We sell single-phase diesel sets of about 10 kW to small shops, clinics and farmhouses. When the mains goes, someone still has to walk out, start the set and throw a switch. I want an automatic transfer switch box for the wall. It watches the mains, starts the engine, moves the load over, brings it back and stops the engine. It also keeps the 12 V starting battery charged. Figure on 3,000 a year, leaving the works for under €160.

It's 230 V, 50 Hz, behind a 50 A breaker, with up to 3 kA if something shorts, and it must still switch at 85% voltage. Live and neutral both change over. The two sources must never meet, even if a switch sticks or the electronics go mad, and the load must be able to sit on neither. A flat battery mustn't cost the customer his mains. Three cables up to 16 mm² come in from below through M25 entries, with M5 narrow-palm lugs under 10 mm wide and M6 earth lugs. The engine cable needs a 20 mm round five-pin flanged socket. Use our 22 mm panel controls (IEC 60947-5-1). People should see at a glance: mains, generator, automatic, failure.

It lives indoors, up to 40 °C, IP30, with live parts shut away from casual hands. Everything included, keep it within 280 wide, 410 high and 185 off the wall, and 6.5 kg so one electrician can hang it on 6 mm wall screws (heads to 11 mm). The hanging should take four times its weight. A 50 N push on the front shouldn't move it more than 1 mm. All servicing is from the front. We've got sheet metal, presses, machining, welding, paint, moulding, winding and assembly here, and the usual outside people for castings, rubber, springs, plating, circuit boards and catalogue parts.

The designer's answer:

Ten kilowatts at 230 V is 43 A, but the breaker passes 50 A, so I design for 50 A. The other load cases are a 3 kA fault, 255 N on the hanging (6.5 kg × 9.81 × 4, and I assume one screw may take it all), 50 N on the front, and 100 N from a screwdriver on a terminal.

**Keeping two sources apart**

The simplest changeover is one magnet throwing a double-throw switch. It has only two positions, so the load can't rest on neither source, and the arc from one may still burn as the other closes. I use two separate normally open contactors. With both coils off, both sources are disconnected, and the controller can wait 0.5 s between them.

I could buy an interlocked pair, but I guess it would take over a third of the €160. At 6,000 contactors a year, one set of moulds and press tools serves both sources. So I make them, identical left and right, and accept that the type testing is ours.

Each conductor could pass through one 50 A pole or two 25 A poles. Contact lift in a fault goes with current squared. I estimate 4 to 10.5 N a bridge when 3 kA splits over two poles. Unsplit, that is up to 42 N, so two such poles need over 84 N from the magnet. Four poles with 11.7 N each need 47 N. Four poles also let me wire in 6 mm² silicone, at 25/6 = 4.2 A/mm², which bends easily in a shallow box. The bridge neck is 5 × 1.5 mm, so 25/7.5 = 3.3 A/mm².

The armature travels 5 mm. The tips touch after 3.5 mm, and the last 1.5 mm compresses the contact springs. With the return springs, the magnet holds against 4 × 11.7 + 11.2 = 58 N. Core and armature are stacked electrical steel, with shading rings against chatter and a 0.2 mm gap in the middle leg against sticking. A silicone cushion under the core takes the blow.

Relays alone can't guarantee separation, because a welded contact ignores them. A small PBT slider therefore passes through the facing walls of the two housings. The carriers stand 8.6 mm apart and the slider is 10.9 mm long, so it must always sit in one carrier's notch. The carrier that pulls in wedges it into the other and holds it there.

The controller feeds each coil from that coil's own source. The mains coil runs through a relay's break contact, so a flat battery leaves the customer on mains. The generator coil needs a relay to make.

**Fitting it between wall and door**

Stacked one above the other, two 92.5 mm long contactors, the 74 mm hood and the 30 mm terminal strip add up to 289 mm. At the 410 mm limit I'd have about 290 mm of mounting plate, which leaves nothing for bending wires. Side by side at 57 mm pitch they take 113 mm of width, and the interlock gets its facing walls. The plate is 160 × 250 mm, with the strip at the bottom near the cables, the contactors above it, and the controller at the top under a steel hood. Hood and plate are painted and held under plain washers, so their earthing isn't in the model yet; it needs serrated ones.

The plate's face lies 140 mm behind the frame's front. The contactors stand 96.5 mm off it, leaving 43.5 mm. The push button's switch block reaches about 47 mm in, so in front of a contactor's centre it would hit. I put the button low on the door, facing the strip.

The plate is 2 mm galvanised steel. As a beam over its 210 mm stud spacing it gives 0.9 mm under 100 N; at 1 mm it would give 6.9 mm and push screw ends into the back wall. A notch in its edge leaves three M6 earth studs open to a nut driver.

**A folded case**

A moulded case needs a very large tool for 3,000 shots a year. Laser-cut, folded steel needs none, and it can be earthed, so the cost aim settles it. The shell is one blank forming back, sides and frame uprights. Floor and roof each bring a frame rail. All are 1 mm DC01, about 2.3 kg together. In 1.5 mm they'd add 1.1 kg and take the box from 5.7 to 6.8 kg, over the limit. Every bend has a 1 mm inner radius. Hinge holes lie close to bends, so they are drilled afterwards. The case is powder coated once welded, with all its studs masked.

Two stamped keyhole lugs, 1.5 mm thick, carry the box 144 mm apart. With the centre of mass 75 mm from the wall, 255 N pulls a lug outward with 55 N. At 26 mm lever that makes 110 MPa at the case edge. In 1 mm it would be 246 MPa, too much for this steel.

Screwed straight to the floor, the control socket would need its screws put in from below, and all servicing is from the front. With its flange simply moved inside, the 1 mm floor would cover 1 mm of the 10 mm that the engine plug screws onto. So the socket hangs under a 1 mm zinc-plated plate of its own, and its flange sits in a 40 mm hole in the floor, with its face free for the plug. Two M4 nuts on studs hold the plate. A spanner reaches them through the doorway, and the plate lifts out with the socket.

The door is 1.5 mm with four 15 mm flanges. Treated as a plain sheet held at its edges, it gives 0.43 mm under 50 N at its middle; 1 mm sheet would give 1.5 mm. It closes on a lip 13 mm behind the frame's front and leaves a 2 mm gap all round. A cam lock grips behind the lip. The lower hinge pin is welded to the door. The upper one is sprung and pulls down 6 mm, so the door lifts off for service, and it opens 132 degrees.

**Moulded, stamped and bought pieces**

Base, housing, carrier, bobbin, shrouds, cover and strip body are flame-retardant glass-filled nylon, drafted; the terminal nuts sit in moulded hexagon pockets. Contacts, bridges and strip links are stamped copper, with sintered silver-nickel tips brazed to the contacts and bridges. Flat insulators and labels are cut on steel-rule dies. I buy the lamps, 22 mm button, lock, control socket, grommets, fasteners and a 13.8 V, 1 A charger, which a steel strap clamps to the left wall.

**Putting it together**

The case is welded and coated first. Each contactor is built upward from its base: cushion, core, coil, return springs, loaded carrier, housing, contacts, shrouds and cover. On the bench, the mains contactor goes on the plate, the slider into its window, and the generator contactor slides up from the right. With the grommets, control socket and charger already in the case, the wired plate passes through the 254 mm high doorway onto four studs. Then the charger, engine and door looms plug into the board, the hood slides on, and the door is hung and connected.

**Check against the brief**

- Size: met. 250 mm wide, 367 mm from socket to lug tops, 167 mm from wall to button bezel, against 280, 410 and 185 mm.
- Mass: met, 5.7 kg of the 6.5 kg allowed.
- Wall screws: met. An 11 mm head passes the lug's 12 mm eye, and a 6 mm shank its 8 mm slot.
- Four times the weight: to be tested. The lug sees 110 MPa at the case edge, but more at its upper spot welds, and those pull on a 1 mm back.
- 50 N push: 0.43 mm for plain sheet, but the cam has 0.7 mm of play at the lip and the lugs hold the back 1.5 mm off the wall. Together these can pass 1 mm, so the cam must sit closer and the back needs 1.5 mm pads low down; then to be tested with the holes in.
- 50 A: to be tested for temperature. The wires carry 4.2 A/mm², and the strip link 50/13.2 = 3.8 A/mm² at its middle hole. I assume paired poles share equally.
- 3 kA: to be tested. 11.7 N against up to 10.5 N is a thin margin. A pole taking over 53% of the current could lift; if one does, contact springs and magnet must be stronger.
- 85% voltage: to be tested. With a hot coil I estimate 42 N of pull against 35 N of springs as the tips touch, the closest ratio in the stroke.
- Sources never meeting: to be tested. With all side play taken up, I estimate a blocked carrier can creep 1.3 mm of the 3.5 mm to contact.
- Load on neither, both conductors switched: met by the layout.
- Mains with a flat battery: planned with the break contact, but the board is drawn without its relays; to be tested with the finished controller.
- Engine starting, changeover and return: to be tested with a set.
- Battery charging: provided by the 1 A charger; to be tested with the set's battery.
- 40 °C room: to be tested. 20 W through about 0.25 m² at 6 W/m²K is a 13 K rise, so about 53 °C inside.
- IP30: to be tested. The door gap is 2 mm, under the 2.5 mm probe, but there is no gasket, so fine dust gets in.
- Cables, earth lugs, engine socket and 22 mm control: met. Entries are 25.3 mm, and barriers leave 10 mm for a lug. The earth studs are M6, the five-pin socket is 20 mm and the button's hole 22.5 mm. The grommets don't grip, so a loose cable needs a gland.
- Four indications: not yet met. There is one lamp each, but two are red and two green, and the face film still needs printed legends.
- Closed to casual hands: met by the key lock.
- Front service: met. The switchgear comes out through the doorway on its plate, and the control socket on its own.
- €160: not costed. Shared contactor tools and a case without large tools serve it, but parts, labour and tooling must be added up before release.

design.py (build123d, millimetres) builds the pieces and their assembly, and ends with product, the parts list, where each made piece names the folder of its shop programs. Its other words: bodies: what moves as one, the first standing still; joins: how the copies of a body hold; joints: a tree, each at 0 in the pose drawn; holds_by: the pair that keeps a setting, or hand, or load; stops: copies that meet at the end of a range; followers: pushed along until they touch; springs: their two ends; order: each copy with the way it comes from, and how far; show: about six seconds of the product at work; stands: false if it is held, hung or bolted down; mounted: what a wall, door or bench holds; pushed: stays until it is moved on; yearly: how many are made in a year; spec: the ratings, loads, sizes and flows of such a product; harnesses: wires and cables with their ends, holds and runs, cut to length. Part 1 of 2:

FILE: design.py
"""Automatic transfer switch box for a single-phase generator, 230 V, 50 A."""
from math import radians, sin, tan

from build123d import *


# Case and door
WIDTH, DEPTH, HEIGHT = 250, 150, 320
SHEET, DOOR_T = 1, 1.5  # every bend has one thickness as its inner radius
FRAME, RECESS, LIP, SEAM = 25, 13, 8, 0.2
GAP, PROUD, FILM = 2, 2, 0.3
DOOR_W, DOOR_H = WIDTH - 2 * (FRAME + GAP), HEIGHT - 2 * (FRAME + GAP)
HINGE_X, HINGE_Y, SWING = 12.5 - DOOR_W / 2, 5.5, 132.4  # open, the door's face lies along the frame's edge
PIN_HOLE, PIN_D, PIN_HEAD, PIN_TIP = 4.5, 4.2, 7, 3
GUIDE_DROP, CLIP_AT, CLIP_D, CLIP_T, CLIP_GROOVE = 24, 19, 3.2, 0.6, 0.65
PIN_TRAVEL = GAP + SHEET + PIN_TIP  # pulled right down, the tip is still in the door's flange
PIN_L, PIN_GRIP, TAIL_D, TAIL_L = GUIDE_DROP + PIN_TRAVEL, 6, 3, 24
LUG_X, LUG_W, LUG_TOP, LUG_H, LUG_T = 72, 35, 25, 37, 1.5
LUG_LAP = 25
EYE_D, EYE_AT, SLOT_W, SLOT_AT = 12, 16, 8, 25
LAMP_X, LAMP_ZS, LAMP_HOLE = -54, [264 - 28 * i for i in range(4)], 10.2
BUTTON_Z, BUTTON_HOLE = 95, 22.5  # IEC 60947-5-1 panel hole
LOCK_X, LOCK_Z, LOCK_D, LOCK_FLATS, LOCK_L = 62, HEIGHT / 2, 19, 16, 24
CAM_T, CAM_W, CAM_REACH, CAM_SQUARE, CAM_PLAY = 2, 16, 42, 7, 0.7
SOCKET_AT, SOCKET_D, SOCKET_R, SOCKET_NOSE = (-70, 114), 20, 15.5, 12
SOCKET_HOLE, SOCKET_EAR = 40, 27  # the floor lets the flange through; two studs hold the socket's plate
ENTRIES, ENTRY_D = [(x, 80) for x in (-38, 0, 38)], 25.3  # for a grommet or an M25 gland
CHARGER, CHARGER_Z = (39, 90, 54), 130
STRAP_W, STRAP_FOOT = 18, 18
STRAP_STUD_AT, STRAP_DRAW = CHARGER[2] + 11, 0.5
STRAP_DEEP, STRAP_SPLAY = CHARGER[2] + 1, 1  # room for the charger once the strap is welded and coated
EARTH_X, EARTH_Z, EARTH_PITCH = 80, 98, 20  # a stud for each cable, in line with the doorway
BOND_AT, DOOR_BOND_AT, STUD_FLANGE = (60, 275), (-48, 280), 0.8

# Mounting plate; what stands on it is placed by x, height and distance out from its face
PLATE_W, PLATE_H, PLATE_T, PLATE_Y = 160, 250, 2, 140
STUDS = [(x, z) for z in (55, HEIGHT - 55) for x in (-68, 68)]
LOAD_TIES = [(x, 140) for x in (-67, 67)]  # a pair of slots in the plate for each
HOOD_W, HOOD_H, HOOD_D = 110, 74, 50
HOOD_Z = (HEIGHT + PLATE_H - HOOD_H) / 2
BOARD_W, BOARD_H, BOARD_T, BOARD_R, BOARD_LIFT = 102, 72, 1.6, 2, 8
BOARD_HOLES = [(x, y) for x in (-47, 47) for y in (-32, 32)]
STRIP_Z, STRIP_L, STRIP_W, STRIP_FLOOR, STRIP_H = 73, 93, 30, 12, 23
WAY_PITCH, WAY_SCREW, STRIP_FIX = 12, 8, 42
WAYS = [WAY_PITCH * (i - 2.5) for i in range(6)]  # mains N L, load N L, generator N L
GUARD_FIX = [(-STRIP_FIX, -9), (STRIP_FIX, 9)]
WAY_SCREWS = [(x, y) for y in (WAY_SCREW, -WAY_SCREW) for x in WAYS]
WAY_NUT, WAY_HOLE, LINK_PILOT = (8, 4.7), 5.3, 8.2  # ISO 4032 M5, for narrow-palm lugs up to 16 mm2

# Contactor: x across the poles, y along them, z out from the plate
K_W, K_L, K_Z, WALL, DRAFT = 56, 66, 157, 2.5, 0.5
K_XS = (-28.5, 28.5)  # the left one switches the mains, the right one the generator
POLE_PITCH, BAY_W = 13, 10
POLES = [POLE_PITCH * (i - 1.5) for i in range(4)]  # N N L L, all normally open, 25 A each
NUT_FLATS, NUT_H, TERMINAL_HOLE = 7, 3.2, 4.3  # an ISO 4032 M4 nut lies under each terminal
STROKE, WIPE = 5, 1.5
LEG, WINDOW, STACK, CORE_LEG, ARMATURE_LEG = 7, 9, 20, 11, 20  # the gap lies in mid-coil
CORE_W, CUSHION_T = 4 * LEG + 2 * WINDOW, 1
SHADED, RING_SIDE, RING_T, RING_PLAY = 3.6, 1.5, 1.5, 0.1
BOBBIN_H, BOBBIN_WALL, COIL_BUILD = 22, 1.5, 6.5
BOBBIN_Z = WALL + LEG
BASE_H = BOBBIN_Z + BOBBIN_H
RETURN_X, RETURN_L = LEG + WINDOW / 2, CORE_LEG + STROKE + ARMATURE_LEG - BOBBIN_H
CARRIER_Z, CARRIER_FOOT = BASE_H + RETURN_L + LEG, 3
POST_W, POST_L, CHAMBER_L = 9.4, 10, 34
CARRIER_W, BAYS_W = 3 * POLE_PITCH + POST_W, 3 * POLE_PITCH + BAY_W
BENCH_Z, RIB_Z, K_H, LID_T, COVER_L = 71.5, 86, 95.5, 2, 43
FIXED_T, BRIDGE_T, TIP_D, TIP_T, TIP_Y = 2, 1.5, 5, 1, 8.7
BRIDGE_W, BRIDGE_NECK, CONTACT_SPRING_L = 6.6, 5, 8.5
TERMINAL_Y, TERMINAL_Z = 26.5, BENCH_Z + FIXED_T
TERMINALS = [(x, y) for x in POLES for y in (TERMINAL_Y, -TERMINAL_Y)]
CONTACT_FIX = [(x, y) for x in POLES for y in (19.5, -19.5)]
BRIDGE_Z = TERMINAL_Z + 2 * TIP_T + STROKE - WIPE
COIL_TERMINALS, COIL_TERMINAL_T, COIL_NUT = [(x, 39.5) for x in (-9, 9)], 1.5, (5.5, 2.4)
FEET, EARS = [(-21, 40), (21, -40)], [(21, 37.5), (-21, -37.5)]
FOOT_T, EAR_PILOT, EAR_HOLE = 3.5, 8, 3.2
COVER_FIX = [(0, -19), (0, 19)]
RETURN_SPRING, CONTACT_SPRING, PIN_SPRING = (7, 0.6), (4.8, 0.6), (5.5, 0.5)  # outside and wire

# Interlock: a slider through the housings' facing walls, longer by its throw than the room between the carriers
SLIDER_Z, SLIDER_H, SLIDER_T, SLIDER_LAND, SLIDER_PLAY = 59, 4, 3, 0.6, 0.3
THROW, RAMP = 2.3, 2.4  # the ramps lie at 35 degrees to the stroke
SLIDER_L = K_XS[1] - K_XS[0] - CARRIER_W + THROW

UP, DOWN = (Align.CENTER, Align.CENTER, Align.MIN), (Align.CENTER, Align.CENTER, Align.MAX)


def folded(points, t):
    """Section of a bent sheet, from the corners of its middle line."""
    with BuildSketch() as section:
        for side in (Side.LEFT, Side.RIGHT):
            with BuildLine():
                FilletPolyline(*points, radius=1.5 * t)
                offset(amount=t / 2, side=side)
            make_face()
    return section.sketch


def both_sides(points):
    """The right half of an outline, followed by its mirror image."""
    return [*points, *[(-x, y) for x, y in reversed(points)]]


def outline(points):
    """A face within corners given either way round."""
    with BuildSketch() as face:
        with BuildLine():
            Polyline(*points, close=True)
        make_face()
    return face.sketch


def turned(*profile):
    """A round piece, from its (radius, z) corners."""
    with BuildPart() as piece:
        with BuildSketch(Plane.XZ):
            add(outline(profile))
        revolve(axis=Axis.Z)
    return piece.part


def tube(outer, bore, length):
    return turned((bore / 2, 0), (outer / 2, 0), (outer / 2, length), (bore / 2, length))


def cored(points, d, z, depth):
    """Moulded holes in the part at hand, narrowing from their mouths at z."""
    with Locations(*[Pos(x, y, z) * Rot(X=180 if depth < 0 else 0) for x, y in points]):
        Cone(d / 2, d / 2 - abs(depth) * sin(radians(DRAFT)), abs(depth), align=UP, mode=Mode.SUBTRACT)


def nut_pockets(points, z, flats=NUT_FLATS, high=NUT_H):
    """Pockets below z that keep the terminals' nuts from turning."""
    with BuildPart() as pockets:
        with BuildSketch(Plane.XY.offset(z)), Locations(*points):
            RegularPolygon(flats / 2 + 0.15, 6, major_radius=False, rotation=30)
        extrude(amount=-high, taper=1)
    return pockets.part


def coil_spring(size, length):  # the room that its turns fill
    outer, wire = size
    return tube(outer, outer - 2 * wire, length)


def plaque(width, height, t, radius, holes=(), d=0):
    """A flat rectangle with round corners and like holes."""
    with BuildPart() as piece:
        with BuildSketch():
            RectangleRounded(width, height, radius)
            if holes:
                with Locations(*holes):
                    Circle(d / 2, mode=Mode.SUBTRACT)
        extrude(amount=t)
    return piece.part


# ---- Case

def make_shell():
    """Back, sides and the frame's uprights; only the lock side has a lip."""
    half, bend = SHEET / 2, 2 * SHEET
    side, jamb, rail = WIDTH / 2, WIDTH / 2 - FRAME, FRAME - bend
    right = [(jamb + half, RECESS + half), (jamb + half, half), (side - half, half), (side - half, DEPTH - half)]
    mitre = [(side, 0), (side, bend + SEAM), (side - bend, bend + SEAM), (jamb + bend, rail + SEAM),
             (jamb + bend, FRAME + SEAM)]
    with BuildPart() as shell:
        with BuildSketch(Plane.XY.offset(SHEET)):
            add(folded([(jamb - LIP, RECESS + half), *both_sides(right)], SHEET))
        extrude(amount=HEIGHT / 2 - SHEET)
        with BuildSketch(Plane.XZ):
            add(outline(both_sides(mitre)))
        extrude(amount=-bend, mode=Mode.SUBTRACT)
        Box(2 * (jamb + bend), 4 * RECESS, FRAME + SEAM, align=UP, mode=Mode.SUBTRACT)
        with Locations((jamb, RECESS - bend + LIP / 2)):
            Box(3 * LIP, LIP, FRAME + LIP + SEAM, align=UP, mode=Mode.SUBTRACT)
        mirror(about=Plane.XY.offset(HEIGHT / 2))
    return shell.part


def end_panel():
    """Floor or roof with its frame rail; the lip ends clear of the door's heel."""
    half, bend = SHEET / 2, 2 * SHEET
    side, jamb = WIDTH / 2, WIDTH / 2 - FRAME
    lip_end = HINGE_X + 14
    with BuildPart() as panel:
        with BuildSketch(Plane.YZ):
            add(folded([(DEPTH, half), (half, half), (half, FRAME - half), (RECESS + half, FRAME - half),
                        (RECESS + half, FRAME + LIP)], SHEET))
        extrude(amount=side, both=True)
        with BuildSketch(Plane.XZ):
            add(outline(both_sides([(side, 0), (side, bend), (side - bend, bend), (jamb + bend, FRAME - bend),
                                    (jamb + bend, FRAME + LIP)])))
        extrude(amount=-DEPTH, mode=Mode.INTERSECT)
        with Locations((lip_end, RECESS - bend, FRAME)):
            Box(side, LIP, 3 * LIP, align=(Align.MAX, Align.MIN, Align.CENTER), mode=Mode.SUBTRACT)
        fillet(panel.edges().filter_by(Axis.Z).group_by(Axis.Y)[-1], bend)
        with Locations((HINGE_X, HINGE_Y, FRAME)):
            Hole(PIN_HOLE / 2, SHEET)
    return panel.part


def make_roof():
    return mirror(end_panel(), Plane.XY)


def make_floor():
    with BuildPart() as floor:
        add(end_panel())
        with Locations(*ENTRIES):
            Hole(ENTRY_D / 2)
        with Locations(SOCKET_AT):
            Hole(SOCKET_HOLE / 2)
    return floor.part


def make_socket_plate():
    """Carries the GX20 flanged socket, and lifts out through the doorway with it."""
    with BuildPart() as plate:
        with BuildSketch():
            Circle(SOCKET_HOLE / 2 + 3)
            SlotOverall(2 * SOCKET_EAR + 12, 12, rotation=45)
            Circle(SOCKET_D / 2 + 0.25, mode=Mode.SUBTRACT)
            with PolarLocations(SOCKET_R, 3, 30):
                Circle(3.4 / 2, mode=Mode.SUBTRACT)
            with PolarLocations(SOCKET_EAR, 2, 45):
                Circle(4.5 / 2, mode=Mode.SUBTRACT)
        extrude(amount=SHEET)
    return plate.part


def make_lug():
    with BuildPart() as lug:
        with BuildSketch() as blank:
            add(outline(both_sides([(LUG_W / 2, -LUG_LAP), (LUG_W / 2, EYE_AT), (LUG_TOP / 2, LUG_H)])))
            fillet(blank.vertices(), 1)
            with Locations((0, EYE_AT)):
                Circle(EYE_D / 2, mode=Mode.SUBTRACT)
            SlotCenterPoint((0, (EYE_AT + SLOT_AT) / 2), (0, SLOT_AT), SLOT_W, mode=Mode.SUBTRACT)
        extrude(amount=LUG_T)
    return lug.part


# ---- Door: x across, y up from its middle, z out of its face

def door_holes():
    with BuildSketch() as holes:
        with Locations((LOCK_X, LOCK_Z - HEIGHT / 2)):  # cam lock hole, 19 with 16 flats
            Circle(LOCK_D / 2 + 0.15)
            Rectangle(LOCK_FLATS + 0.3, 2 * LOCK_D, mode=Mode.INTERSECT)
        with Locations(*[(LAMP_X, z - HEIGHT / 2) for z in LAMP_ZS]):
            Circle(LAMP_HOLE / 2)
        with Locations((0, BUTTON_Z - HEIGHT / 2)):
            Circle(BUTTON_HOLE / 2)
    return holes.sketch


def make_door():
    half, bend, deep = DOOR_T / 2, 2 * DOOR_T, PROUD + RECESS
    with BuildPart() as door:
        for plane, across, along in ((Plane.XZ, DOOR_W, DOOR_H), (Plane.YZ, DOOR_H, DOOR_W)):
            with BuildSketch(plane):
                add(folded(both_sides([(across / 2 - half, -deep), (across / 2 - half, -half)]), DOOR_T))
            extrude(amount=along / 2 - bend, both=True)
        with Locations((0, 0, -deep)), GridLocations(DOOR_W - DOOR_T, 0, 2, 1):  # the side flanges close the corners
            Box(DOOR_T, DOOR_H, deep - bend, align=UP)
        with Locations((0, 0, -deep)), GridLocations(0, DOOR_H - DOOR_T, 1, 2):
            Box(DOOR_W - 2 * (DOOR_T + SEAM), DOOR_T, deep - bend, align=UP)
        extrude(door_holes(), amount=-DOOR_T, mode=Mode.SUBTRACT)
        with Locations(Pos(HINGE_X, 0, -PROUD - HINGE_Y) * Rot(X=90)):
            Hole(PIN_HOLE / 2)
    return door.part


def make_face_film():
    with BuildPart() as film:
        with BuildSketch():
            RectangleRounded(DOOR_W - 4 * SHEET, DOOR_H - 4 * SHEET, 0.5)
            add(door_holes(), mode=Mode.SUBTRACT)
        extrude(amount=FILM)
    return film.part


def make_pin_guide():
    reach = HINGE_Y + PROUD - DOOR_T
    with BuildPart() as guide:
        with BuildSketch(Plane.YZ):
            add(folded([(SHEET / 2 - reach, -22), (SHEET / 2 - reach, SHEET / 2), (6, SHEET / 2)], SHEET))
        extrude(amount=7, both=True)
        Hole(PIN_HOLE / 2)
    return guide.part


def make_fixed_pin():  # its collar carries the door
    with BuildPart() as pin:
        Cylinder(PIN_HEAD / 2, GAP, align=UP)
        Cylinder(PIN_D / 2, PIN_TIP + SHEET, align=DOWN)
        Cylinder(PIN_D / 2, GAP + 2 * DOOR_T, align=UP)
        rims = pin.edges().filter_by(GeomType.CIRCLE).sort_by(Axis.Z)
        chamfer(rims[0], 0.5)
    return pin.part


def make_sprung_pin():  # pulled down by its tail to take the door off
    with BuildPart() as pin:
        Cylinder(PIN_HEAD / 2, PIN_GRIP, align=DOWN)
        Cylinder(PIN_D / 2, PIN_L, align=UP)
        chamfer(pin.edges().sort_by(Axis.Z)[-1], 0.5)
        with Locations((0, 0, CLIP_AT + CLIP_T - CLIP_GROOVE)):  # DIN 6799 groove
            add(tube(PIN_HEAD, CLIP_D, CLIP_GROOVE), mode=Mode.SUBTRACT)
        with Locations(Pos(Z=-PIN_GRIP / 2) * Rot(X=90)):  # for an ISO 8752 spring pin
            Hole(TAIL_D / 2)
    return pin.part


def make_cam():
    """Cranked toward the door, to bear on the back of the lip."""
    crank = LOCK_L - PROUD - FILM - RECESS - SHEET - CAM_PLAY
    with BuildPart() as cam:
        with BuildSketch(Plane.XZ):
            add(folded([(-CAM_W / 2, -CAM_T / 2), (14, -CAM_T / 2), (14 + crank, crank - CAM_T / 2),
                        (CAM_REACH, crank - CAM_T / 2)], CAM_T))
        extrude(amount=CAM_W, both=True)
        with BuildSketch():
            with Locations((CAM_REACH / 2 - CAM_W / 4, 0)):
                RectangleRounded(CAM_REACH + CAM_W / 2, CAM_W, 7)
            RectangleRounded(CAM_SQUARE + 0.2, CAM_SQUARE + 0.2, 0.5, mode=Mode.SUBTRACT)
        extrude(amount=LOCK_L, both=True, mode=Mode.INTERSECT)
    return cam.part


# ---- Mounting plate, hood, strap, terminal strip

PLATE_NUTS = [*[(k + x, K_Z + y) for k in K_XS for x, y in FEET], (-STRIP_FIX, STRIP_Z), (STRIP_FIX, STRIP_Z)]
STANDOFFS = [(x, HOOD_Z + y) for x, y in BOARD_HOLES]


def make_plate():
    with BuildPart() as plate:
        with BuildSketch() as blank:
            with Locations((0, HEIGHT / 2)):
                Rectangle(PLATE_W, PLATE_H)
            with Locations((EARTH_X, EARTH_Z)):  # clears the earth studs
                Rectangle(26, 3 * EARTH_PITCH, mode=Mode.SUBTRACT)
            fillet(blank.vertices(), 2)
            with Locations(*LOAD_TIES), GridLocations(10, 0, 2, 1):
                RectangleRounded(3, 6, 1, mode=Mode.SUBTRACT)
            for places, d in ((STUDS, 6.6), (PLATE_NUTS, 5.4), (STANDOFFS, 4.2)):
                with Locations(*places):
                    Circle(d / 2, mode=Mode.SUBTRACT)
        extrude(amount=-PLATE_T)
    return plate.part


def make_hood():
    wall, half = (HOOD_W - SHEET) / 2, SHEET / 2
    with BuildPart() as hood:
        with BuildSketch(Plane.XZ):
            add(folded(both_sides([(PLATE_W / 2, half), (wall, half), (wall, HOOD_D - half)]), SHEET))
        extrude(amount=HOOD_H / 2, both=True)
        with BuildSketch(), Locations(*[(x, 0) for x, z in STUDS[2:]]):
            SlotOverall(50, 6.6, rotation=90)
        extrude(amount=SHEET, mode=Mode.SUBTRACT)
    return hood.part


def make_strap():
    """Clamps the charger in the case's back corner: one foot is welded, a nut draws the other to the side wall."""
    half = SHEET / 2
    wide, deep, foot = CHARGER[0] + half, STRAP_DEEP + half, STUD_FLANGE + STRAP_DRAW + half
    root = wide + (deep - half) * tan(radians(STRAP_SPLAY))  # the leg bears on the charger's front edge only
    with BuildPart() as strap:
        with BuildSketch(Plane.XZ):
            add(folded([(foot, deep + STRAP_FOOT), (foot, deep), (wide, deep), (root, half), (root + STRAP_FOOT, half)], SHEET))
        extrude(amount=STRAP_W / 2, both=True)
        with Locations(Pos(Z=STRAP_STUD_AT) * Rot(Y=90)):
            Hole(4.5 / 2)
    return strap.part


def make_board():
    return plaque(BOARD_W, BOARD_H, BOARD_T, BOARD_R, BOARD_HOLES, 3.2)


def make_strip_body():
    under, floor = Plane.XY.offset(STRIP_FLOOR - WAY_NUT[1] - 1.3), Plane.XY.offset(STRIP_FLOOR)
    ways, fixings = [(x, 0) for x in WAYS], [(-STRIP_FIX, 0), (STRIP_FIX, 0)]
    with BuildPart() as body:
        with BuildSketch():
            RectangleRounded(STRIP_L, STRIP_W, 2)
        extrude(amount=STRIP_FLOOR, taper=1)
        with BuildSketch(under), Locations(*ways):  # a cell under each way
            RectangleRounded(WAY_PITCH - 2, STRIP_W - 4.5, 1)
        with BuildSketch(floor.offset(-2)), GridLocations(2 * STRIP_FIX - 2.5, 2 * WAY_SCREW + 1, 2, 2):
            RectangleRounded(7.5, 8.5, 1)
        with BuildSketch(floor.offset(-2)), GridLocations(WAY_PITCH, 0, len(WAYS) + 1, 1):
            Rectangle(4, 4)
        extrude(amount=-STRIP_FLOOR, taper=-1, mode=Mode.SUBTRACT)
        with BuildSketch(under), Locations(*ways):
            Circle(3)
        extrude(amount=-4, taper=1)
        with BuildSketch(floor):
            with GridLocations(WAY_PITCH, 0, len(WAYS) + 1, 1):
                Rectangle(2, STRIP_W - 1)
            with Locations(*GUARD_FIX):
                Circle(2.7)
        extrude(amount=STRIP_H - STRIP_FLOOR, taper=1)
        cored(ways, 2.4, STRIP_FLOOR, -LINK_PILOT)
        cored(GUARD_FIX, 1.8, STRIP_H, -7)
        cored(fixings, 4.6, 0, STRIP_FLOOR)
        add(nut_pockets(WAY_SCREWS, STRIP_FLOOR, *WAY_NUT), mode=Mode.SUBTRACT)
        with Locations(*WAY_SCREWS):
            Hole(WAY_HOLE / 2)
    return body.part


def make_strip_link():
    with BuildPart() as link:
        add(plaque(9.6, 26, FIXED_T, 1, [(0, -WAY_SCREW), (0, WAY_SCREW)], WAY_HOLE))
        Hole(3 / 2)
    return link.part


def make_strip_guard():  # clear, against touch
    return plaque(STRIP_L, STRIP_W, SHEET, 2, GUARD_FIX, 3)


def make_strip_label():
    return plaque(90, 12, FILM, 1)


# ---- Contactor

def make_base():
    with BuildPart() as base:
        with BuildSketch():
            RectangleRounded(K_W, K_L, 2)
            with Locations(*EARS):
                Circle(3.5)
            with Locations(*COIL_TERMINALS):
                Circle(4.9)
            with Locations(*[(x, y - 4.5 * y / abs(y)) for x, y in EARS + COIL_TERMINALS]):
                Rectangle(2.5, 6)
        extrude(amount=BASE_H, taper=DRAFT)
        with BuildSketch(), Locations(*[(x, y - 2 * y / abs(y)) for x, y in FEET]):
            RectangleRounded(11, 13, 2)
        extrude(amount=FOOT_T, taper=1)
        with BuildSketch(Plane.XY.offset(WALL)):
            RectangleRounded(K_W - 6, K_L - 6, 1)
        extrude(amount=BASE_H, taper=-DRAFT, mode=Mode.SUBTRACT)
        with Locations((0, 0, WALL)):  # the core's seat
            Box(CORE_W + 0.4, STACK + 0.4, CUSHION_T, align=DOWN, mode=Mode.SUBTRACT)
            with GridLocations(0, STACK + 2.4, 1, 2):
                Box(K_W - 4, 2, 3, align=UP)
            with GridLocations(CORE_W + 3.4, 0, 2, 1):
                Box(3, 2, 3, align=UP)
        with Locations(*[(x, y - 3, BASE_H) for x, y in COIL_TERMINALS]):
            Box(4.3, 16, COIL_TERMINAL_T, align=DOWN, mode=Mode.SUBTRACT)
        with Locations(*[(x, y, BASE_H) for x, y in COIL_TERMINALS]):
            Box(10, 10, COIL_TERMINAL_T, align=DOWN, mode=Mode.SUBTRACT)
        cored(EARS, 3.6, 0, BASE_H - EAR_PILOT)
        cored(EARS, 2.4, BASE_H, -EAR_PILOT)
        cored(COIL_TERMINALS, 4.8, BASE_H, -BASE_H)
        add(nut_pockets(COIL_TERMINALS, BASE_H - COIL_TERMINAL_T, *COIL_NUT), mode=Mode.SUBTRACT)
        cored(FEET, 4.3, FOOT_T, -FOOT_T)
    return base.part


def make_core_cushion():  # takes the armature's blow
    return plaque(CORE_W, STACK, CUSHION_T, 1)


def e_stack(legs):
    """Laminated E, its back on z = 0."""
    with BuildPart() as stack:
        Box(CORE_W, STACK, LEG + legs, align=UP)
        with Locations((0, 0, LEG)), GridLocations(2 * RETURN_X, 0, 2, 1):
            Box(WINDOW, STACK, legs, align=UP, mode=Mode.SUBTRACT)
    return stack.part


def make_core(legs=CORE_LEG):
    slot = RING_SIDE + 2 * RING_PLAY
    with BuildPart() as core:
        add(e_stack(legs))
        with Locations((0, 0, LEG + CORE_LEG - 0.2)):  # residual gap in the middle leg, against sticking
            Box(2 * LEG, STACK, 1, align=UP, mode=Mode.SUBTRACT)
        with Locations((0, 0, LEG + CORE_LEG - 2)), GridLocations(CORE_W - 2 * SHADED - slot, 0, 2, 1):
            Box(slot, STACK, 3, align=UP, mode=Mode.SUBTRACT)
    return core.part


def dovetails(neck):
    with BuildSketch() as tails, Locations(*[(x, 0) for x in POLES[::3]]):
        add(outline(both_sides([(neck / 2, 0), (neck / 2 + 0.7, -2)])))
    return tails.sketch


def make_armature(legs=ARMATURE_LEG):
    with BuildPart() as armature:
        add(e_stack(legs), rotation=(180, 0, 0))
        with BuildSketch(Plane.XZ):
            add(dovetails(2.5))
        extrude(amount=STACK, both=True, mode=Mode.SUBTRACT)
    return armature.part


def make_shading_ring():
    with BuildPart() as ring:
        with BuildSketch():
            RectangleRounded(SHADED + 2 * (RING_PLAY + RING_SIDE), STACK + 1.6 + 2 * RING_SIDE, 1.5)
            RectangleRounded(SHADED + 2 * RING_PLAY, STACK + 1.6, 0.8, mode=Mode.SUBTRACT)
        extrude(amount=RING_T)
    return ring.part


BORE_W, BORE_L = 2 * LEG + 0.5, STACK + 0.5
BARREL_W, BARREL_L = BORE_W + 2 * BOBBIN_WALL, BORE_L + 2 * BOBBIN_WALL


def winding_room():
    """The space between the bobbin's flanges, drafted both ways for the side cores."""
    half, rise = BOBBIN_H / 2 - BOBBIN_WALL, K_L * sin(radians(DRAFT)) + 0.1
    with BuildPart() as room:
        with BuildSketch(Plane.YZ), Locations(Pos(0, BOBBIN_H / 2) * Rot(Z=90)):
            add(outline(both_sides([(half + rise, -K_L), (half, 0), (half + rise, K_L)])))
        extrude(amount=K_W, both=True)
    return room.part


def make_bobbin():
    with BuildPart() as bobbin:
        add(plaque(2 * (LEG + WINDOW) - 0.6, 41, BOBBIN_H, 2))
        add(winding_room(), mode=Mode.SUBTRACT)
        with BuildSketch() as barrel:
            add(outline(both_sides([(BARREL_W / 2 - 0.2, -BARREL_L / 2), (BARREL_W / 2, 0),
                                    (BARREL_W / 2 - 0.2, BARREL_L / 2)])))
            fillet(barrel.vertices().filter_by(lambda v: abs(v.Y) > 1), 1.5)
        extrude(amount=BOBBIN_H)
        with Locations((0, 0, BOBBIN_H)), GridLocations(2 * RETURN_X, 0, 2, 1):  # seats of the return springs
            Cone(2.7, 2.3, 1.5, align=UP)
        with BuildSketch(Plane.XY.offset(BOBBIN_H)):
            Rectangle(BORE_W, BORE_L)
        extrude(amount=-BOBBIN_H, taper=-DRAFT, mode=Mode.SUBTRACT)
    return bobbin.part


def make_coil():
    high = BOBBIN_H - 2 * BOBBIN_WALL
    with BuildPart() as coil:
        with BuildSketch():
            RectangleRounded(BARREL_W + 2 * COIL_BUILD, BARREL_L + 2 * COIL_BUILD, COIL_BUILD + 1.5)
            RectangleRounded(BARREL_W, BARREL_L, 1.5, mode=Mode.SUBTRACT)
        extrude(amount=high)
        with Locations(*[(x, 22.5, high) for x, y in COIL_TERMINALS]):  # stranded lead-outs, spliced under its outer tape
            Box(1, 15, 1, align=DOWN)
    return coil.part


def make_coil_terminal():  # its neck lies in the base's rim
    wall = K_L / 2 - COIL_TERMINALS[0][1]
    with BuildPart() as terminal:
        with BuildSketch() as blank:
            add(outline(both_sides([(4, 4), (4, wall), (2, wall), (2, wall - 3), (4, wall - 3), (4, wall - 5.5)])))
            fillet(blank.vertices(), 0.75)
            Circle(3.2 / 2, mode=Mode.SUBTRACT)
        extrude(amount=-COIL_TERMINAL_T)
    return terminal.part


def make_carrier():
    """Each post has a window, wide at the spring's end to let the bridge in; either flank has a notch for the interlock."""
    seat, window, notch = BRIDGE_Z - CARRIER_Z, BRIDGE_T + CONTACT_SPRING_L, SLIDER_Z - CARRIER_Z
    posts, narrow, wide = [(x, 0) for x in POLES], BRIDGE_NECK / 2 + 0.2, BRIDGE_W / 2 + 0.2
    standing, roof, back = (Align.CENTER, Align.MIN), SLIDER_H - (SLIDER_H - SLIDER_LAND) / 4, -THROW - SLIDER_PLAY
    corners = [(0, SLIDER_H), (-RAMP / 4, roof), (back, roof), (back, -SLIDER_PLAY), (0, -SLIDER_PLAY)]
    with BuildPart() as carrier:
        with BuildSketch(Plane.XZ):
            Rectangle(CARRIER_W, CARRIER_FOOT, align=standing)
            with Locations(*posts):
                Rectangle(POST_W, K_H - CARRIER_Z, align=standing)
            add(dovetails(2.58))
            for side in (-1, 1):
                add(outline([(side * (CARRIER_W / 2 + x), notch + z) for x, z in corners]), mode=Mode.SUBTRACT)
        extrude(amount=POST_L / 2, taper=DRAFT)
        with BuildSketch(Plane.XZ):
            with Locations(*posts):
                with Locations((0, seat)):
                    add(outline(both_sides([(narrow, 0), (narrow, 4), (wide, 4), (wide, window)])))
                with Locations(*[(0, seat + z) for z in (-10, -4)]):
                    Rectangle(2 * narrow, 4)
                with Locations((0, seat + window + 3.2)):
                    Rectangle(2 * narrow, 2.4)
            for apart, width in ((POLE_PITCH, 2 * narrow), (3 * POLE_PITCH + back, 2 * narrow + back)):
                with Locations((0, notch + 1)), GridLocations(apart, 0, 2, 1):
                    Rectangle(width, 10)
        extrude(amount=POST_L / 2, taper=-DRAFT, mode=Mode.SUBTRACT)
        mirror(about=Plane.XZ)
        with Locations(*[Pos(x, 0, seat + window) * Rot(X=180) for x in POLES]):
            Cone(2, 1.2, 2)
    return carrier.part


def make_carrier_cap():
    """Ties the posts together in front of the cover, and shows whether the contactor is in."""
    with BuildPart() as cap:
        with BuildSketch():
            Rectangle(CARRIER_W, 4)
            with GridLocations(POLE_PITCH, 0, 4, 1):
                RectangleRounded(POST_W, POST_L, 0.5)
        extrude(amount=SHEET)
    return cap.part


def slider_window(side):
    """The room of the side core that opens one wall of the housing."""
    with BuildPart() as window:
        with BuildSketch(Plane.YZ.offset(side * BAYS_W / 2)), Locations((0, SLIDER_Z + SLIDER_H / 2 - BASE_H)):
            Rectangle(SLIDER_T + SLIDER_PLAY, SLIDER_H + SLIDER_PLAY)
        extrude(amount=side * K_W, taper=-DRAFT)
    return window.part


def make_housing():
    """Four arc chambers over the magnet room, with a terminal bay at each end of each."""
    bench, room = BENCH_Z - BASE_H, CARRIER_Z + CARRIER_FOOT - BASE_H
    bays, under = [(x, 0) for x in POLES], Plane.XY.offset(bench - NUT_H - 1.3)
    with BuildSketch() as guides, GridLocations(BAYS_W, POST_L + 2.4, 2, 2):
        Rectangle(2.4, 2)
    with BuildPart() as housing:
        with BuildSketch():
            RectangleRounded(K_W, K_L, 2)
        extrude(amount=RIB_Z - BASE_H, taper=DRAFT)
        with BuildSketch(), Locations(*[(x, y - 2 * y / abs(y)) for x, y in EARS]):
            RectangleRounded(8, 12, 3)
        extrude(amount=WALL)
        cored(EARS, EAR_HOLE, WALL, -WALL)
        with BuildSketch(), Locations(*[(x, y + 0.5) for x, y in COIL_TERMINALS]), GridLocations(10.4, 0, 2, 1):
            Rectangle(2, 16)  # cheeks keep fingers off the coil screws
        extrude(amount=8, taper=1)
        with BuildSketch(Plane.XY.offset(bench)):
            with Locations(*bays):
                Rectangle(BAY_W, K_L + 2)
            add(guides, mode=Mode.SUBTRACT)
            with Locations(*COVER_FIX):
                Rectangle(4.7, 5, mode=Mode.SUBTRACT)
        extrude(amount=RIB_Z - BENCH_Z, taper=-DRAFT, mode=Mode.SUBTRACT)
        with BuildSketch(Plane.XY.offset(bench)):
            with Locations(*bays):
                Rectangle(BAY_W, CHAMBER_L)
            add(guides, mode=Mode.SUBTRACT)
        extrude(amount=room - bench, taper=-DRAFT, mode=Mode.SUBTRACT)
        with BuildSketch(Plane.XY.offset(room)):
            Rectangle(BAYS_W + 0.5, CHAMBER_L + 0.5)
        with BuildSketch(under), GridLocations(0, 2 * TERMINAL_Y - 3.5, 1, 2):
            RectangleRounded(BAYS_W + 0.5, 11, 1)
        extrude(amount=-bench, taper=-DRAFT, mode=Mode.SUBTRACT)
        with BuildSketch(under), GridLocations(POLE_PITCH, 42, 3, 2):
            RectangleRounded(6, 3, 1)
        extrude(amount=2.5, taper=1, mode=Mode.SUBTRACT)
        with BuildSketch(under), Locations(*CONTACT_FIX):
            Circle(2.1)
        extrude(amount=-2, taper=1)
        cored(CONTACT_FIX, 1.8, bench, -5.2)
        add(nut_pockets(TERMINALS, bench), mode=Mode.SUBTRACT)
        with Locations(*TERMINALS):
            Hole(TERMINAL_HOLE / 2)
        with Locations((0, 0, RIB_Z - BASE_H)), Locations(*COVER_FIX):
            Hole(1.7 / 2, 7)
        add([slider_window(-1), slider_window(1)], mode=Mode.SUBTRACT)
    return housing.part


def make_interlock_slider():
    """The carrier that pulls in first wedges it into the other's notch and holds it there with its flank."""
    end = SLIDER_L / 2
    with BuildPart() as slider:
        with BuildSketch():
            add(outline(both_sides([(end, 0), (end, SLIDER_LAND), (end - RAMP, SLIDER_H)])))
        extrude(amount=SLIDER_T)
    return slider.part


def make_shroud():
    """Guards four terminals; its fingers screen them from the arc chambers."""
    inner, outer = CHAMBER_L / 2 - 2.5, K_L / 2 + 2
    with BuildPart() as shroud:
        with BuildSketch(Plane.YZ):
            add(outline([(inner, 0), (outer - 2, 0), (outer - 1.9, -3), (outer, -3), (outer - 0.1, LID_T), (inner, LID_T)]))
        extrude(amount=K_W / 2 - 0.5, both=True)
        with BuildSketch(), Locations((0, CHAMBER_L / 2 + 1.7)), GridLocations(POLE_PITCH, 0, 4, 1):
            Rectangle(8, 2)
        extrude(amount=TERMINAL_Z + 2.5 - RIB_Z, taper=1)
        with Locations((0, TERMINAL_Y)), GridLocations(POLE_PITCH, 0, 4, 1):
            Hole(7 / 2)
        with Locations(COVER_FIX[1]):
            Hole(2.4 / 2)
    return shroud.part


def make_cover():
    with BuildPart() as cover:
        add(plaque(K_W - 1, COVER_L, LID_T, 1, COVER_FIX, 2.4))
        with BuildSketch():  # carries the ribs up between the shrouds
            Rectangle(K_W - 1, CHAMBER_L - 5.4)
            with GridLocations(POLE_PITCH, 0, 4, 1):
                Rectangle(BAY_W + 1.4, CHAMBER_L, mode=Mode.SUBTRACT)
        extrude(amount=-LID_T)
        with BuildSketch(Plane.XY.offset(LID_T)):  # rails for an auxiliary block
            with GridLocations(0, POST_L + 3, 1, 2):
                Rectangle(K_W - 5, 1.4)
            with Locations((-10, 13)), GridLocations(9, 0, 2, 1):
                Rectangle(1.4, 12)
        extrude(amount=LID_T)
        with GridLocations(POLE_PITCH, 0, 4, 1):
            Box(BAY_W, POST_L + 0.6, LID_T, align=UP, mode=Mode.SUBTRACT)
    return cover.part


def make_tag():
    return plaque(21, 8, SHEET, 0.5)


def make_fixed_contact():  # about the seat of its tip
    shoulder, screw = CHAMBER_L / 2 - TIP_Y - 1, TERMINAL_Y - TIP_Y
    with BuildPart() as contact:
        with BuildSketch() as blank:
            add(outline(both_sides([(3.3, -3), (4, shoulder), (4, screw + 5)])))
            fillet(blank.vertices().filter_by(lambda v: abs(v.Y - shoulder) > 1), 1)
            with Locations((0, screw)):
                Circle(TERMINAL_HOLE / 2, mode=Mode.SUBTRACT)
            with Locations((0, CONTACT_FIX[0][1] - TIP_Y)):
                Circle(2.4 / 2, mode=Mode.SUBTRACT)
        extrude(amount=-FIXED_T)
    return contact.part


def make_arc_plate():  # steel horn that draws the arc off the tip and cools it
    back = CHAMBER_L / 2 - TIP_Y - 0.8
    with BuildPart() as plate:
        with BuildSketch(Plane.YZ):
            add(folded([(TIP_D / 2 + 0.8, SHEET / 2), (back, SHEET / 2), (back, 9)], SHEET))
        extrude(amount=BRIDGE_W / 2, both=True)
    return plate.part


def make_bridge():
    end, neck = TIP_Y + 3, POST_L / 2 + 0.5
    with BuildPart() as bridge:
        with BuildSketch() as blank:
            Rectangle(BRIDGE_NECK, 2 * end)
            with GridLocations(0, end + neck, 1, 2):
                Rectangle(BRIDGE_W, end - neck)
            fillet(blank.vertices().filter_by(lambda v: abs(v.Y) > TIP_Y), 1)
        extrude(amount=-BRIDGE_T)
    return bridge.part


def make_tip():
    with BuildPart() as tip:
        Cylinder(TIP_D / 2, TIP_T, align=UP)
        chamfer(tip.edges().sort_by(Axis.Z)[-1], 0.2)
    return tip.part


# ---- Bought parts

def screw(d, length):
    """ISO 7045 or tapping pan head."""
    head, high = {2.2: (4.2, 1.8), 2.9: (5.5, 2.4), 3: (5.6, 2.4), 4: (8, 3.1), 5: (9.5, 3.7)}[d]
    with BuildPart() as piece:
        add(turned((0, -length), (0.35 * d, -length), (d / 2, 0.5 - length), (d / 2, 0), (head / 2, 0),
                   (head / 2, 0.45 * high), (0.3 * head, high), (0, high)))
        with Locations((0, 0, high)), PolarLocations(0, 2, angular_range=180):
            Box(head / 2, head / 9, high / 2, align=DOWN, mode=Mode.SUBTRACT)
    return piece.part


SEMS = {3: (7, 0.6, 0.5), 4: (9, 1, 0.7), 5: (9.5, 1.2, 0.8)}  # washer across and thick, pitch


def sems(d, length):
    """Pan head screw with a captive conical spring washer, drawn pressed flat."""
    across, thick, _ = SEMS[d]
    with BuildPart() as piece:
        Cylinder(across / 2, thick, align=UP)
        with Locations((0, 0, thick)):
            add(screw(d, length))
    return piece.part


def nut(d, flats, high):
    with BuildPart() as piece:
        with BuildSketch():
            RegularPolygon(flats / 2, 6, major_radius=False)
            Circle(d / 2, mode=Mode.SUBTRACT)
        extrude(amount=high)
    return piece.part


def stud(d, length, flange):
    r = d / 2
    return turned((0, 0), (flange / 2, 0), (flange / 2, STUD_FLANGE), (r, STUD_FLANGE), (r, length - 0.5),
                  (r - 0.5, length), (0, length))


def make_clinch_nut():
    return turned((2, -0.9), (2.7, -0.9), (2.7, 0), (3.95, 0), (3.95, 2), (2, 2))


def make_clip():
    with BuildPart() as clip:
        add(tube(7, CLIP_D, CLIP_T))
        Box(4, 2.7, 2, align=(Align.MIN, Align.CENTER, Align.CENTER), mode=Mode.SUBTRACT)
    return clip.part


LAMP_TAIL, LAMP_TABS = 26, 5


def make_lamp():
    with BuildPart() as lamp:
        add(turned((0, -20), (4.5, -20), (4.5, -14), (5, -14), (5, 0), (7.3, 0), (7.3, 4.5), (6.8, 5), (0, 5)))
        with Locations((0, 0, -LAMP_TAIL)), GridLocations(0, LAMP_TABS, 1, 2):
            Box(2.8, 0.5, 7, align=UP)
    return lamp.part


def make_lens():
    with BuildPart() as lens:
        Cylinder(5.8, 2.5, align=UP)
        Cylinder(5.2, 6, align=UP)
        fillet(lens.edges().sort_by(Axis.Z)[-1], 0.8)
    return lens.part


def make_button():
    return turned((0, -22), (11, -22), (11, 0), (14, 0), (14, 3), (14.5, 3.5), (14.5, 9), (12, 9), (12, 2), (0, 2))


def make_bezel():
    with BuildPart() as bezel:
        add(tube(29.5, 24, 4.5))
        fillet(bezel.edges().group_by(Axis.Z)[-1], 1)
    return bezel.part


def make_button_cap():
    with BuildPart() as cap:
        Cylinder(11.9, 7.5, align=UP)
        fillet(cap.edges().sort_by(Axis.Z)[-1], 1)
    return cap.part


BLOCK = (30, 36, 34)


def make_contact_block():
    with BuildPart() as block:
        Box(*BLOCK, align=DOWN)
        chamfer(block.edges().filter_by(Axis.Z), 2)
        Cylinder(11, 8, align=DOWN, mode=Mode.SUBTRACT)
        with Locations((0, 0, -BLOCK[2])), GridLocations(15, 0, 2, 1):
            Box(5, 6, 2)
    return block.part


def make_lock():
    with BuildPart() as lock:
        Cylinder(LOCK_D / 2, LOCK_L - 1, align=DOWN)
        Box(LOCK_FLATS, LOCK_D, 2 * LOCK_L, mode=Mode.INTERSECT)
        add(turned((0, 0), (11.7, 0), (11.7, 1.5), (9.7, 4.5), (0, 4.5)))
        Hole(14.2 / 2)
    return lock.part


def make_lock_plug():
    with BuildPart() as plug:
        add(turned((0, -LOCK_L), (7.05, -LOCK_L), (7.05, 4.5), (0, 4.5)))
        with Locations((0, 0, -LOCK_L)):
            add(plaque(CAM_SQUARE, CAM_SQUARE, 0.2 - CAM_T, 0.5))
            Hole(4 / 2, 8)
        with Locations((0, 0, 4.5)):
            Box(8.2, 2.2, 16, align=DOWN, mode=Mode.SUBTRACT)
            Cone(2.5, 4, 1, align=DOWN, mode=Mode.SUBTRACT)
    return plug.part


def make_key_head():
    with BuildPart() as head:
        with BuildSketch() as bow:
            add(outline(both_sides([(5, 6), (10, 1), (10, -11), (5, -17)])))
            fillet(bow.vertices(), 5)
        extrude(amount=2, both=True)
        fillet(head.edges().filter_by(Plane.XY), 0.8)
        Hole(4.5 / 2)
    return head.part


def make_key_blade():
    with BuildPart() as blade:
        with BuildSketch():
            add(outline([(-4, -17), (-4, -22), (-2.8, -23.5), (-3.4, -25), (-0.5, -31), (0.5, -31), (3.4, -25),
                         (2.8, -23.5), (4, -22), (4, -17)]))
        extrude(amount=1, both=True)
    return blade.part


RING_R = 10.5


def make_key_ring():
    with BuildPart() as ring:
        Torus(RING_R, 0.6)
    return ring.part


def make_key_tie():
    with BuildPart() as tie:
        with BuildSketch():
            eye = add(outline([(-1, LUG_T), (-15.9, LUG_T), (-15.9, -1), (-11.5, -8), (-8, -8), (-1, -4)]))
            offset(amount=0.9)
            with Locations((-18.5, -1)):
                Rectangle(4.5, 4)
            add(eye, mode=Mode.SUBTRACT)
        extrude(amount=2.5)
    return tie.part


def make_tie_mount():
    with BuildPart() as mount:
        add(plaque(13, 13, 1.2, 1.5))
        Box(5, 7, 4, align=UP)
        with Locations((0, 0, 1.2)):
            Box(5, 3.5, 1.6, align=UP, mode=Mode.SUBTRACT)
    return mount.part


def make_grommet():
    r = ENTRY_D / 2
    return turned((0, 0), (r - 3, 0), (r - 3, -2), (r + 2, -2), (r + 3, 0), (r, 0), (r, SHEET), (r + 2, SHEET),
                  (r, SHEET + 2.5), (r - 3, SHEET + 2.5), (r - 3, 0.8), (0, 0.8))


def make_socket():
    r = SOCKET_D / 2
    with BuildPart() as socket:
        add(turned((0, 8), (r, 8), (r, 0), (19.5, 0), (19.5, -2), (r, -2), (r, -SOCKET_NOSE),
                   (r - 1.5, -SOCKET_NOSE), (r - 1.5, -2), (0, -2)))
        with PolarLocations(SOCKET_R, 3, 30):
            Hole(3.4 / 2)
        with Locations((0, 0, 1)), PolarLocations(4.5, 5):
            Cylinder(1.2, 22)
    return socket.part


def make_charger():
    with BuildPart() as charger:
        Box(*CHARGER, align=UP)
        fillet(charger.edges(), 2)
    return charger.part


# ---- Places, from the case's underside
CASE = Pos(Z=SOCKET_NOSE - SHEET - STUD_FLANGE)
FRONT, BACK, INWARD, OVER = Rot(X=90), Rot(X=-90), Rot(X=90) * Rot(Y=90), Rot(X=180)
PANEL = Pos(0, PLATE_Y) * FRONT
DOOR = Pos(0, -PROUD, HEIGHT / 2) * FRONT
LAMPS = [Pos(LAMP_X, -PROUD - FILM, z) * FRONT for z in LAMP_ZS]
BUTTON = Pos(0, -PROUD - FILM, BUTTON_Z) * FRONT
LOCK = Pos(LOCK_X, -PROUD - FILM, LOCK_Z) * FRONT
BEHIND_DOOR = Pos(Z=-FILM - DOOR_T) * OVER
HINGE = Pos(HINGE_X, HINGE_Y, FRAME)
GUIDE = Pos(HINGE_X, HINGE_Y, (HEIGHT + DOOR_H) / 2 - GUIDE_DROP)
LEFT_WALL = SHEET - WIDTH / 2
STRAP = Pos(LEFT_WALL, DEPTH - SHEET, CHARGER_Z) * FRONT
POCKET = STRAP * Pos(CHARGER[0] / 2, 0)
PLATE_STUDS = [PANEL * Pos(p) for p in STUDS]
STRAP_STUD = STRAP * Pos(Z=STRAP_STUD_AT) * Rot(Y=90)
EARTH_STUDS = [Pos(EARTH_X, DEPTH - SHEET, EARTH_Z + i * EARTH_PITCH) * FRONT for i in (-1, 0, 1)]
BOND_STUDS = [Pos(LEFT_WALL, *BOND_AT) * INWARD, Pos(DOOR_BOND_AT[0], DOOR_T - PROUD, DOOR_BOND_AT[1]) * BACK]
SOCKET = Pos(*SOCKET_AT, SHEET + STUD_FLANGE)  # its plate rests on the studs' flanges
SOCKET_FIX = [SOCKET * p for p in PolarLocations(SOCKET_R, 3, 30)]
SOCKET_STUDS = [Pos(*SOCKET_AT, SHEET) * p for p in PolarLocations(SOCKET_EAR, 2, 45)]
STRIP = PANEL * Pos(0, STRIP_Z)
RING = Pos(-LUG_X, DEPTH - 9, HEIGHT + 21) * Rot(X=45)
KEYS = [Pos((RING * Rot(Z=around) * Pos(RING_R, 0)).position) * Rot(X=110) * Rot(Z=swing)
        for around, swing in ((195, -52), (-15, 52))]

# In a contactor: seats of the fixed tips, and the bridges
SEATS = [Pos(x, 0, TERMINAL_Z) * Rot(Z=end) * Pos(0, TIP_Y) for x in POLES for end in (0, 180)]
BRIDGES = [Pos(x, 0, BRIDGE_Z) * Rot(Y=180) for x in POLES]
CONTACTORS = [PANEL * Pos(x, K_Z) for x in K_XS]
SLIDER = PANEL * Pos(0, K_Z + SLIDER_T / 2, SLIDER_Z) * FRONT
TIE_MOUNTS = [*[PANEL * Pos(s * (K_XS[1] + K_W / 2), K_Z - 14, BASE_H) * Rot(Y=s * (90 - DRAFT)) * Pos(-s * 14, 0) for s in (-1, 1)],
              POCKET * Pos(10, 0, STRAP_DEEP + SHEET), Pos(-45, 75, HEIGHT - SHEET) * OVER,
              LAMPS[0] * Pos(18, -4) * BEHIND_DOOR]


def each(places, piece):
    return [place * piece for place in places]


def in_both(places, piece):
    return [k * place * piece for k in CONTACTORS for place in places]


def level(points, z):
    return [Pos(x, y, z) for x, y in points]


if __name__ == "__main__":
    m6_nut, m6_washer, m4_nut = nut(6, 10, 5.2), tube(12, 6.4, 1.6), nut(4, NUT_FLATS, NUT_H)
    m6_seats = [p * Pos(Z=z) for p, z in zip(PLATE_STUDS + EARTH_STUDS, [0, 0, SHEET, SHEET] + [STUD_FLANGE + 0.7] * 3)]
    m4_seats = [p * Pos(Z=STUD_FLANGE) for p in BOND_STUDS]
    assembly = Compound(children=[
        Pos() * make_shell(),  # Shell-1
        Pos() * make_floor(),  # Floor-1
        Pos(Z=HEIGHT) * make_roof(),  # Roof-1
        *each([Pos(x, DEPTH + LUG_T, HEIGHT) * FRONT for x in (-LUG_X, LUG_X)], make_lug()),  # Wall lug
        *each([p * Pos(Z=PLATE_Y + SHEET - DEPTH) for p in PLATE_STUDS], stud(6, 20, 7.5)),  # Plate stud
        *each(EARTH_STUDS, stud(6, 20, 14)),  # Earth stud
        *each(BOND_STUDS, stud(4, 10, 9)),  # Earth bond stud
        *each([p * Pos(Z=-PLATE_T) * OVER for p in PLATE_STUDS], m6_nut),  # Spacer nut
        *each([p * Pos(Z=STUD_FLANGE) for p in EARTH_STUDS], tube(11, 6.4, 0.7)),  # Lock washer M6
        *each(m6_seats, m6_washer),  # Washer M6
        *each([p * Pos(Z=1.6) for p in m6_seats], m6_nut),  # Nut M6
        *each(m4_seats, tube(8, 4.3, 0.5)),  # Lock washer M4
        *each([p * Pos(Z=0.5) for p in m4_seats], m4_nut),  # Nut M4
        *each(level(ENTRIES, 0), make_grommet()),  # Grommet
        *each(SOCKET_STUDS, stud(4, 10, 9)),  # Socket stud
        SOCKET * make_socket_plate(),  # Socket plate-1
        *each([p * Pos(Z=STUD_FLANGE + SHEET) for p in SOCKET_STUDS], nut(4, NUT_FLATS, 5)),  # Socket plate nut
        SOCKET * make_socket(),  # Control socket-1
        *each([p * Pos(Z=-2) * OVER for p in SOCKET_FIX], screw(3, 8)),  # Socket screw
        *each([p * Pos(Z=SHEET) * Rot(Z=30) for p in SOCKET_FIX], nut(3, 5.5, 4)),  # Socket nut
        POCKET * make_charger(),  # Charger-1
        STRAP * make_strap(),  # Strap-1
        STRAP_STUD * stud(4, 10, 9),  # Strap stud-1
        STRAP_STUD * Pos(Z=STUD_FLANGE + STRAP_DRAW + SHEET) * nut(4, NUT_FLATS, 5),  # Strap nut-1
        *each(TIE_MOUNTS, make_tie_mount()),  # Tie mount
        DOOR * make_door(),  # Door-1
        DOOR * make_face_film(),  # Face film-1
        HINGE * make_fixed_pin(),  # Fixed pin-1
        GUIDE * make_pin_guide(),  # Pin guide-1
        GUIDE * make_sprung_pin(),  # Sprung pin-1
        GUIDE * Pos(0, -PIN_HEAD / 2, -PIN_GRIP / 2) * BACK * tube(TAIL_D, 1.8, TAIL_L),  # Pin tail-1
        GUIDE * Pos(Z=SHEET) * coil_spring(PIN_SPRING, CLIP_AT - SHEET),  # Pin spring-1
        GUIDE * Pos(Z=SHEET) * tube(8, 6, CLIP_AT - SHEET - PIN_TRAVEL),  # Stop sleeve-1
        GUIDE * Pos(Z=CLIP_AT) * Rot(Z=-90) * make_clip(),  # Pin clip-1
        *each(LAMPS, make_lamp()),  # Lamp
        *each([p * Pos(Z=5) for p in LAMPS[::3]], make_lens()),  # Red lens
        *each([p * Pos(Z=5) for p in LAMPS[1:3]], make_lens()),  # Green lens
        *each([p * BEHIND_DOOR for p in LAMPS], nut(10, 14, 9)),  # Lamp nut
        BUTTON * make_button(),  # Button body-1
        BUTTON * Pos(Z=9) * make_bezel(),  # Button bezel-1
        BUTTON * Pos(Z=5) * make_button_cap(),  # Button cap-1
        BUTTON * BEHIND_DOOR * tube(29, 22, 8),  # Button nut-1
        BUTTON * Pos(Z=-14) * make_contact_block(),  # Switch block-1
        LOCK * make_lock(),  # Lock barrel-1
        LOCK * make_lock_plug(),  # Lock plug-1
        LOCK * BEHIND_DOOR * nut(LOCK_D, 22, 4),  # Lock nut-1
        LOCK * Pos(Z=-LOCK_L) * Rot(Z=-90) * make_cam(),  # Cam-1
        LOCK * Pos(Z=-LOCK_L - CAM_T) * OVER * tube(12, 4.3, 1),  # Cam washer-1
        LOCK * Pos(Z=-LOCK_L - CAM_T - 1) * OVER * sems(4, 8),  # Cam screw-1
        *each(KEYS, make_key_head()),  # Key head
        *each(KEYS, make_key_blade()),  # Key blade
        RING * make_key_ring(),  # Key ring-1
        Pos(-LUG_X, DEPTH, HEIGHT + 23) * make_key_tie(),  # Key tie-1
        PANEL * make_plate(),  # Mounting plate-1
        PANEL * Pos(0, HOOD_Z) * make_hood(),  # Hood-1
        *each([PANEL * p for p in level(STANDOFFS, -PLATE_T)], tube(4.2, 3, PLATE_T + BOARD_LIFT)),  # Standoff
        *each([PANEL * p * OVER for p in level(PLATE_NUTS, -PLATE_T)], make_clinch_nut()),  # Clinch nut
        PANEL * Pos(0, HOOD_Z, BOARD_LIFT) * make_board(),  # Controller board-1
        *each([PANEL * p for p in level(STANDOFFS, BOARD_LIFT + BOARD_T)], screw(3, 6)),  # Board screw
        STRIP * make_strip_body(),  # Strip body-1
        *each([STRIP * p * Rot(Z=30) for p in level(WAY_SCREWS, STRIP_FLOOR - WAY_NUT[1])], nut(5, *WAY_NUT)),  # Way nut

        *each([STRIP * Pos(x, 0, STRIP_FLOOR) for x in WAYS], make_strip_link()),  # Strip link
        *each([STRIP * Pos(x, 0, STRIP_FLOOR + FIXED_T) for x in WAYS], screw(2.9, 9.5)),  # Link screw
        *each([STRIP * p for p in level(WAY_SCREWS, STRIP_FLOOR + FIXED_T)], sems(5, 10)),  # Way screw
        *each([STRIP * Pos(x, 0, STRIP_FLOOR) for x in (-STRIP_FIX, STRIP_FIX)], sems(4, 20)),  # Strip screw
        STRIP * Pos(Z=STRIP_H) * make_strip_guard(),  # Strip guard-1
        *each([STRIP * p for p in level(GUARD_FIX, STRIP_H + SHEET)], screw(2.2, 6.5)),  # Guard screw
        STRIP * Pos(0, -26) * make_strip_label(),  # Strip label-1
        *in_both([Pos()], make_base()),  # Contactor base
        *in_both([Pos(Z=WALL - CUSHION_T)], make_core_cushion()),  # Core cushion
        *in_both([Pos(Z=WALL)], make_core()),  # Core
        *in_both([Pos(x * (CORE_W - SHADED) / 2, 0, BOBBIN_Z + CORE_LEG - 2) for x in (-1, 1)], make_shading_ring()),  # Shading ring
        *in_both([Pos(Z=BOBBIN_Z)], make_bobbin()),  # Bobbin
        *in_both([Pos(Z=BOBBIN_Z + BOBBIN_WALL)], make_coil()),  # Coil
        *in_both(level(COIL_TERMINALS, BASE_H), make_coil_terminal()),  # Coil terminal
        *in_both([p * Rot(X=180, Z=30) for p in level(COIL_TERMINALS, BASE_H - COIL_TERMINAL_T)], nut(3, *COIL_NUT)),  # Coil nut
        *in_both(level(COIL_TERMINALS, BASE_H), sems(3, 8)),  # Coil screw
        *in_both([Pos(x, 0, BASE_H) for x in (-RETURN_X, RETURN_X)], coil_spring(RETURN_SPRING, RETURN_L)),  # Return spring
        *in_both([Pos(Z=CARRIER_Z)], make_armature()),  # Armature
        *in_both([Pos(Z=CARRIER_Z)], make_carrier()),  # Carrier
        *in_both([Pos(Z=K_H)], make_carrier_cap()),  # Carrier cap
        SLIDER * make_interlock_slider(),  # Interlock slider-1
        *in_both(BRIDGES, make_bridge()),  # Contact bridge
        *in_both([b * Pos(0, y) for b in BRIDGES for y in (TIP_Y, -TIP_Y)], make_tip()),  # Moving tip
        *in_both([b * Pos(Z=-BRIDGE_T) * OVER for b in BRIDGES], coil_spring(CONTACT_SPRING, CONTACT_SPRING_L)),  # Contact spring
        *in_both([Pos(Z=BASE_H)], make_housing()),  # Contact housing
        *in_both(level(EARS, BASE_H + WALL), screw(2.9, 9.5)),  # Housing screw
        *in_both([p * Rot(Z=30) for p in level(TERMINALS, BENCH_Z - NUT_H)], m4_nut),  # Terminal nut
        *in_both(SEATS, make_fixed_contact()),  # Fixed contact
        *in_both(SEATS, make_tip()),  # Fixed tip
        *in_both(SEATS, make_arc_plate()),  # Arc plate
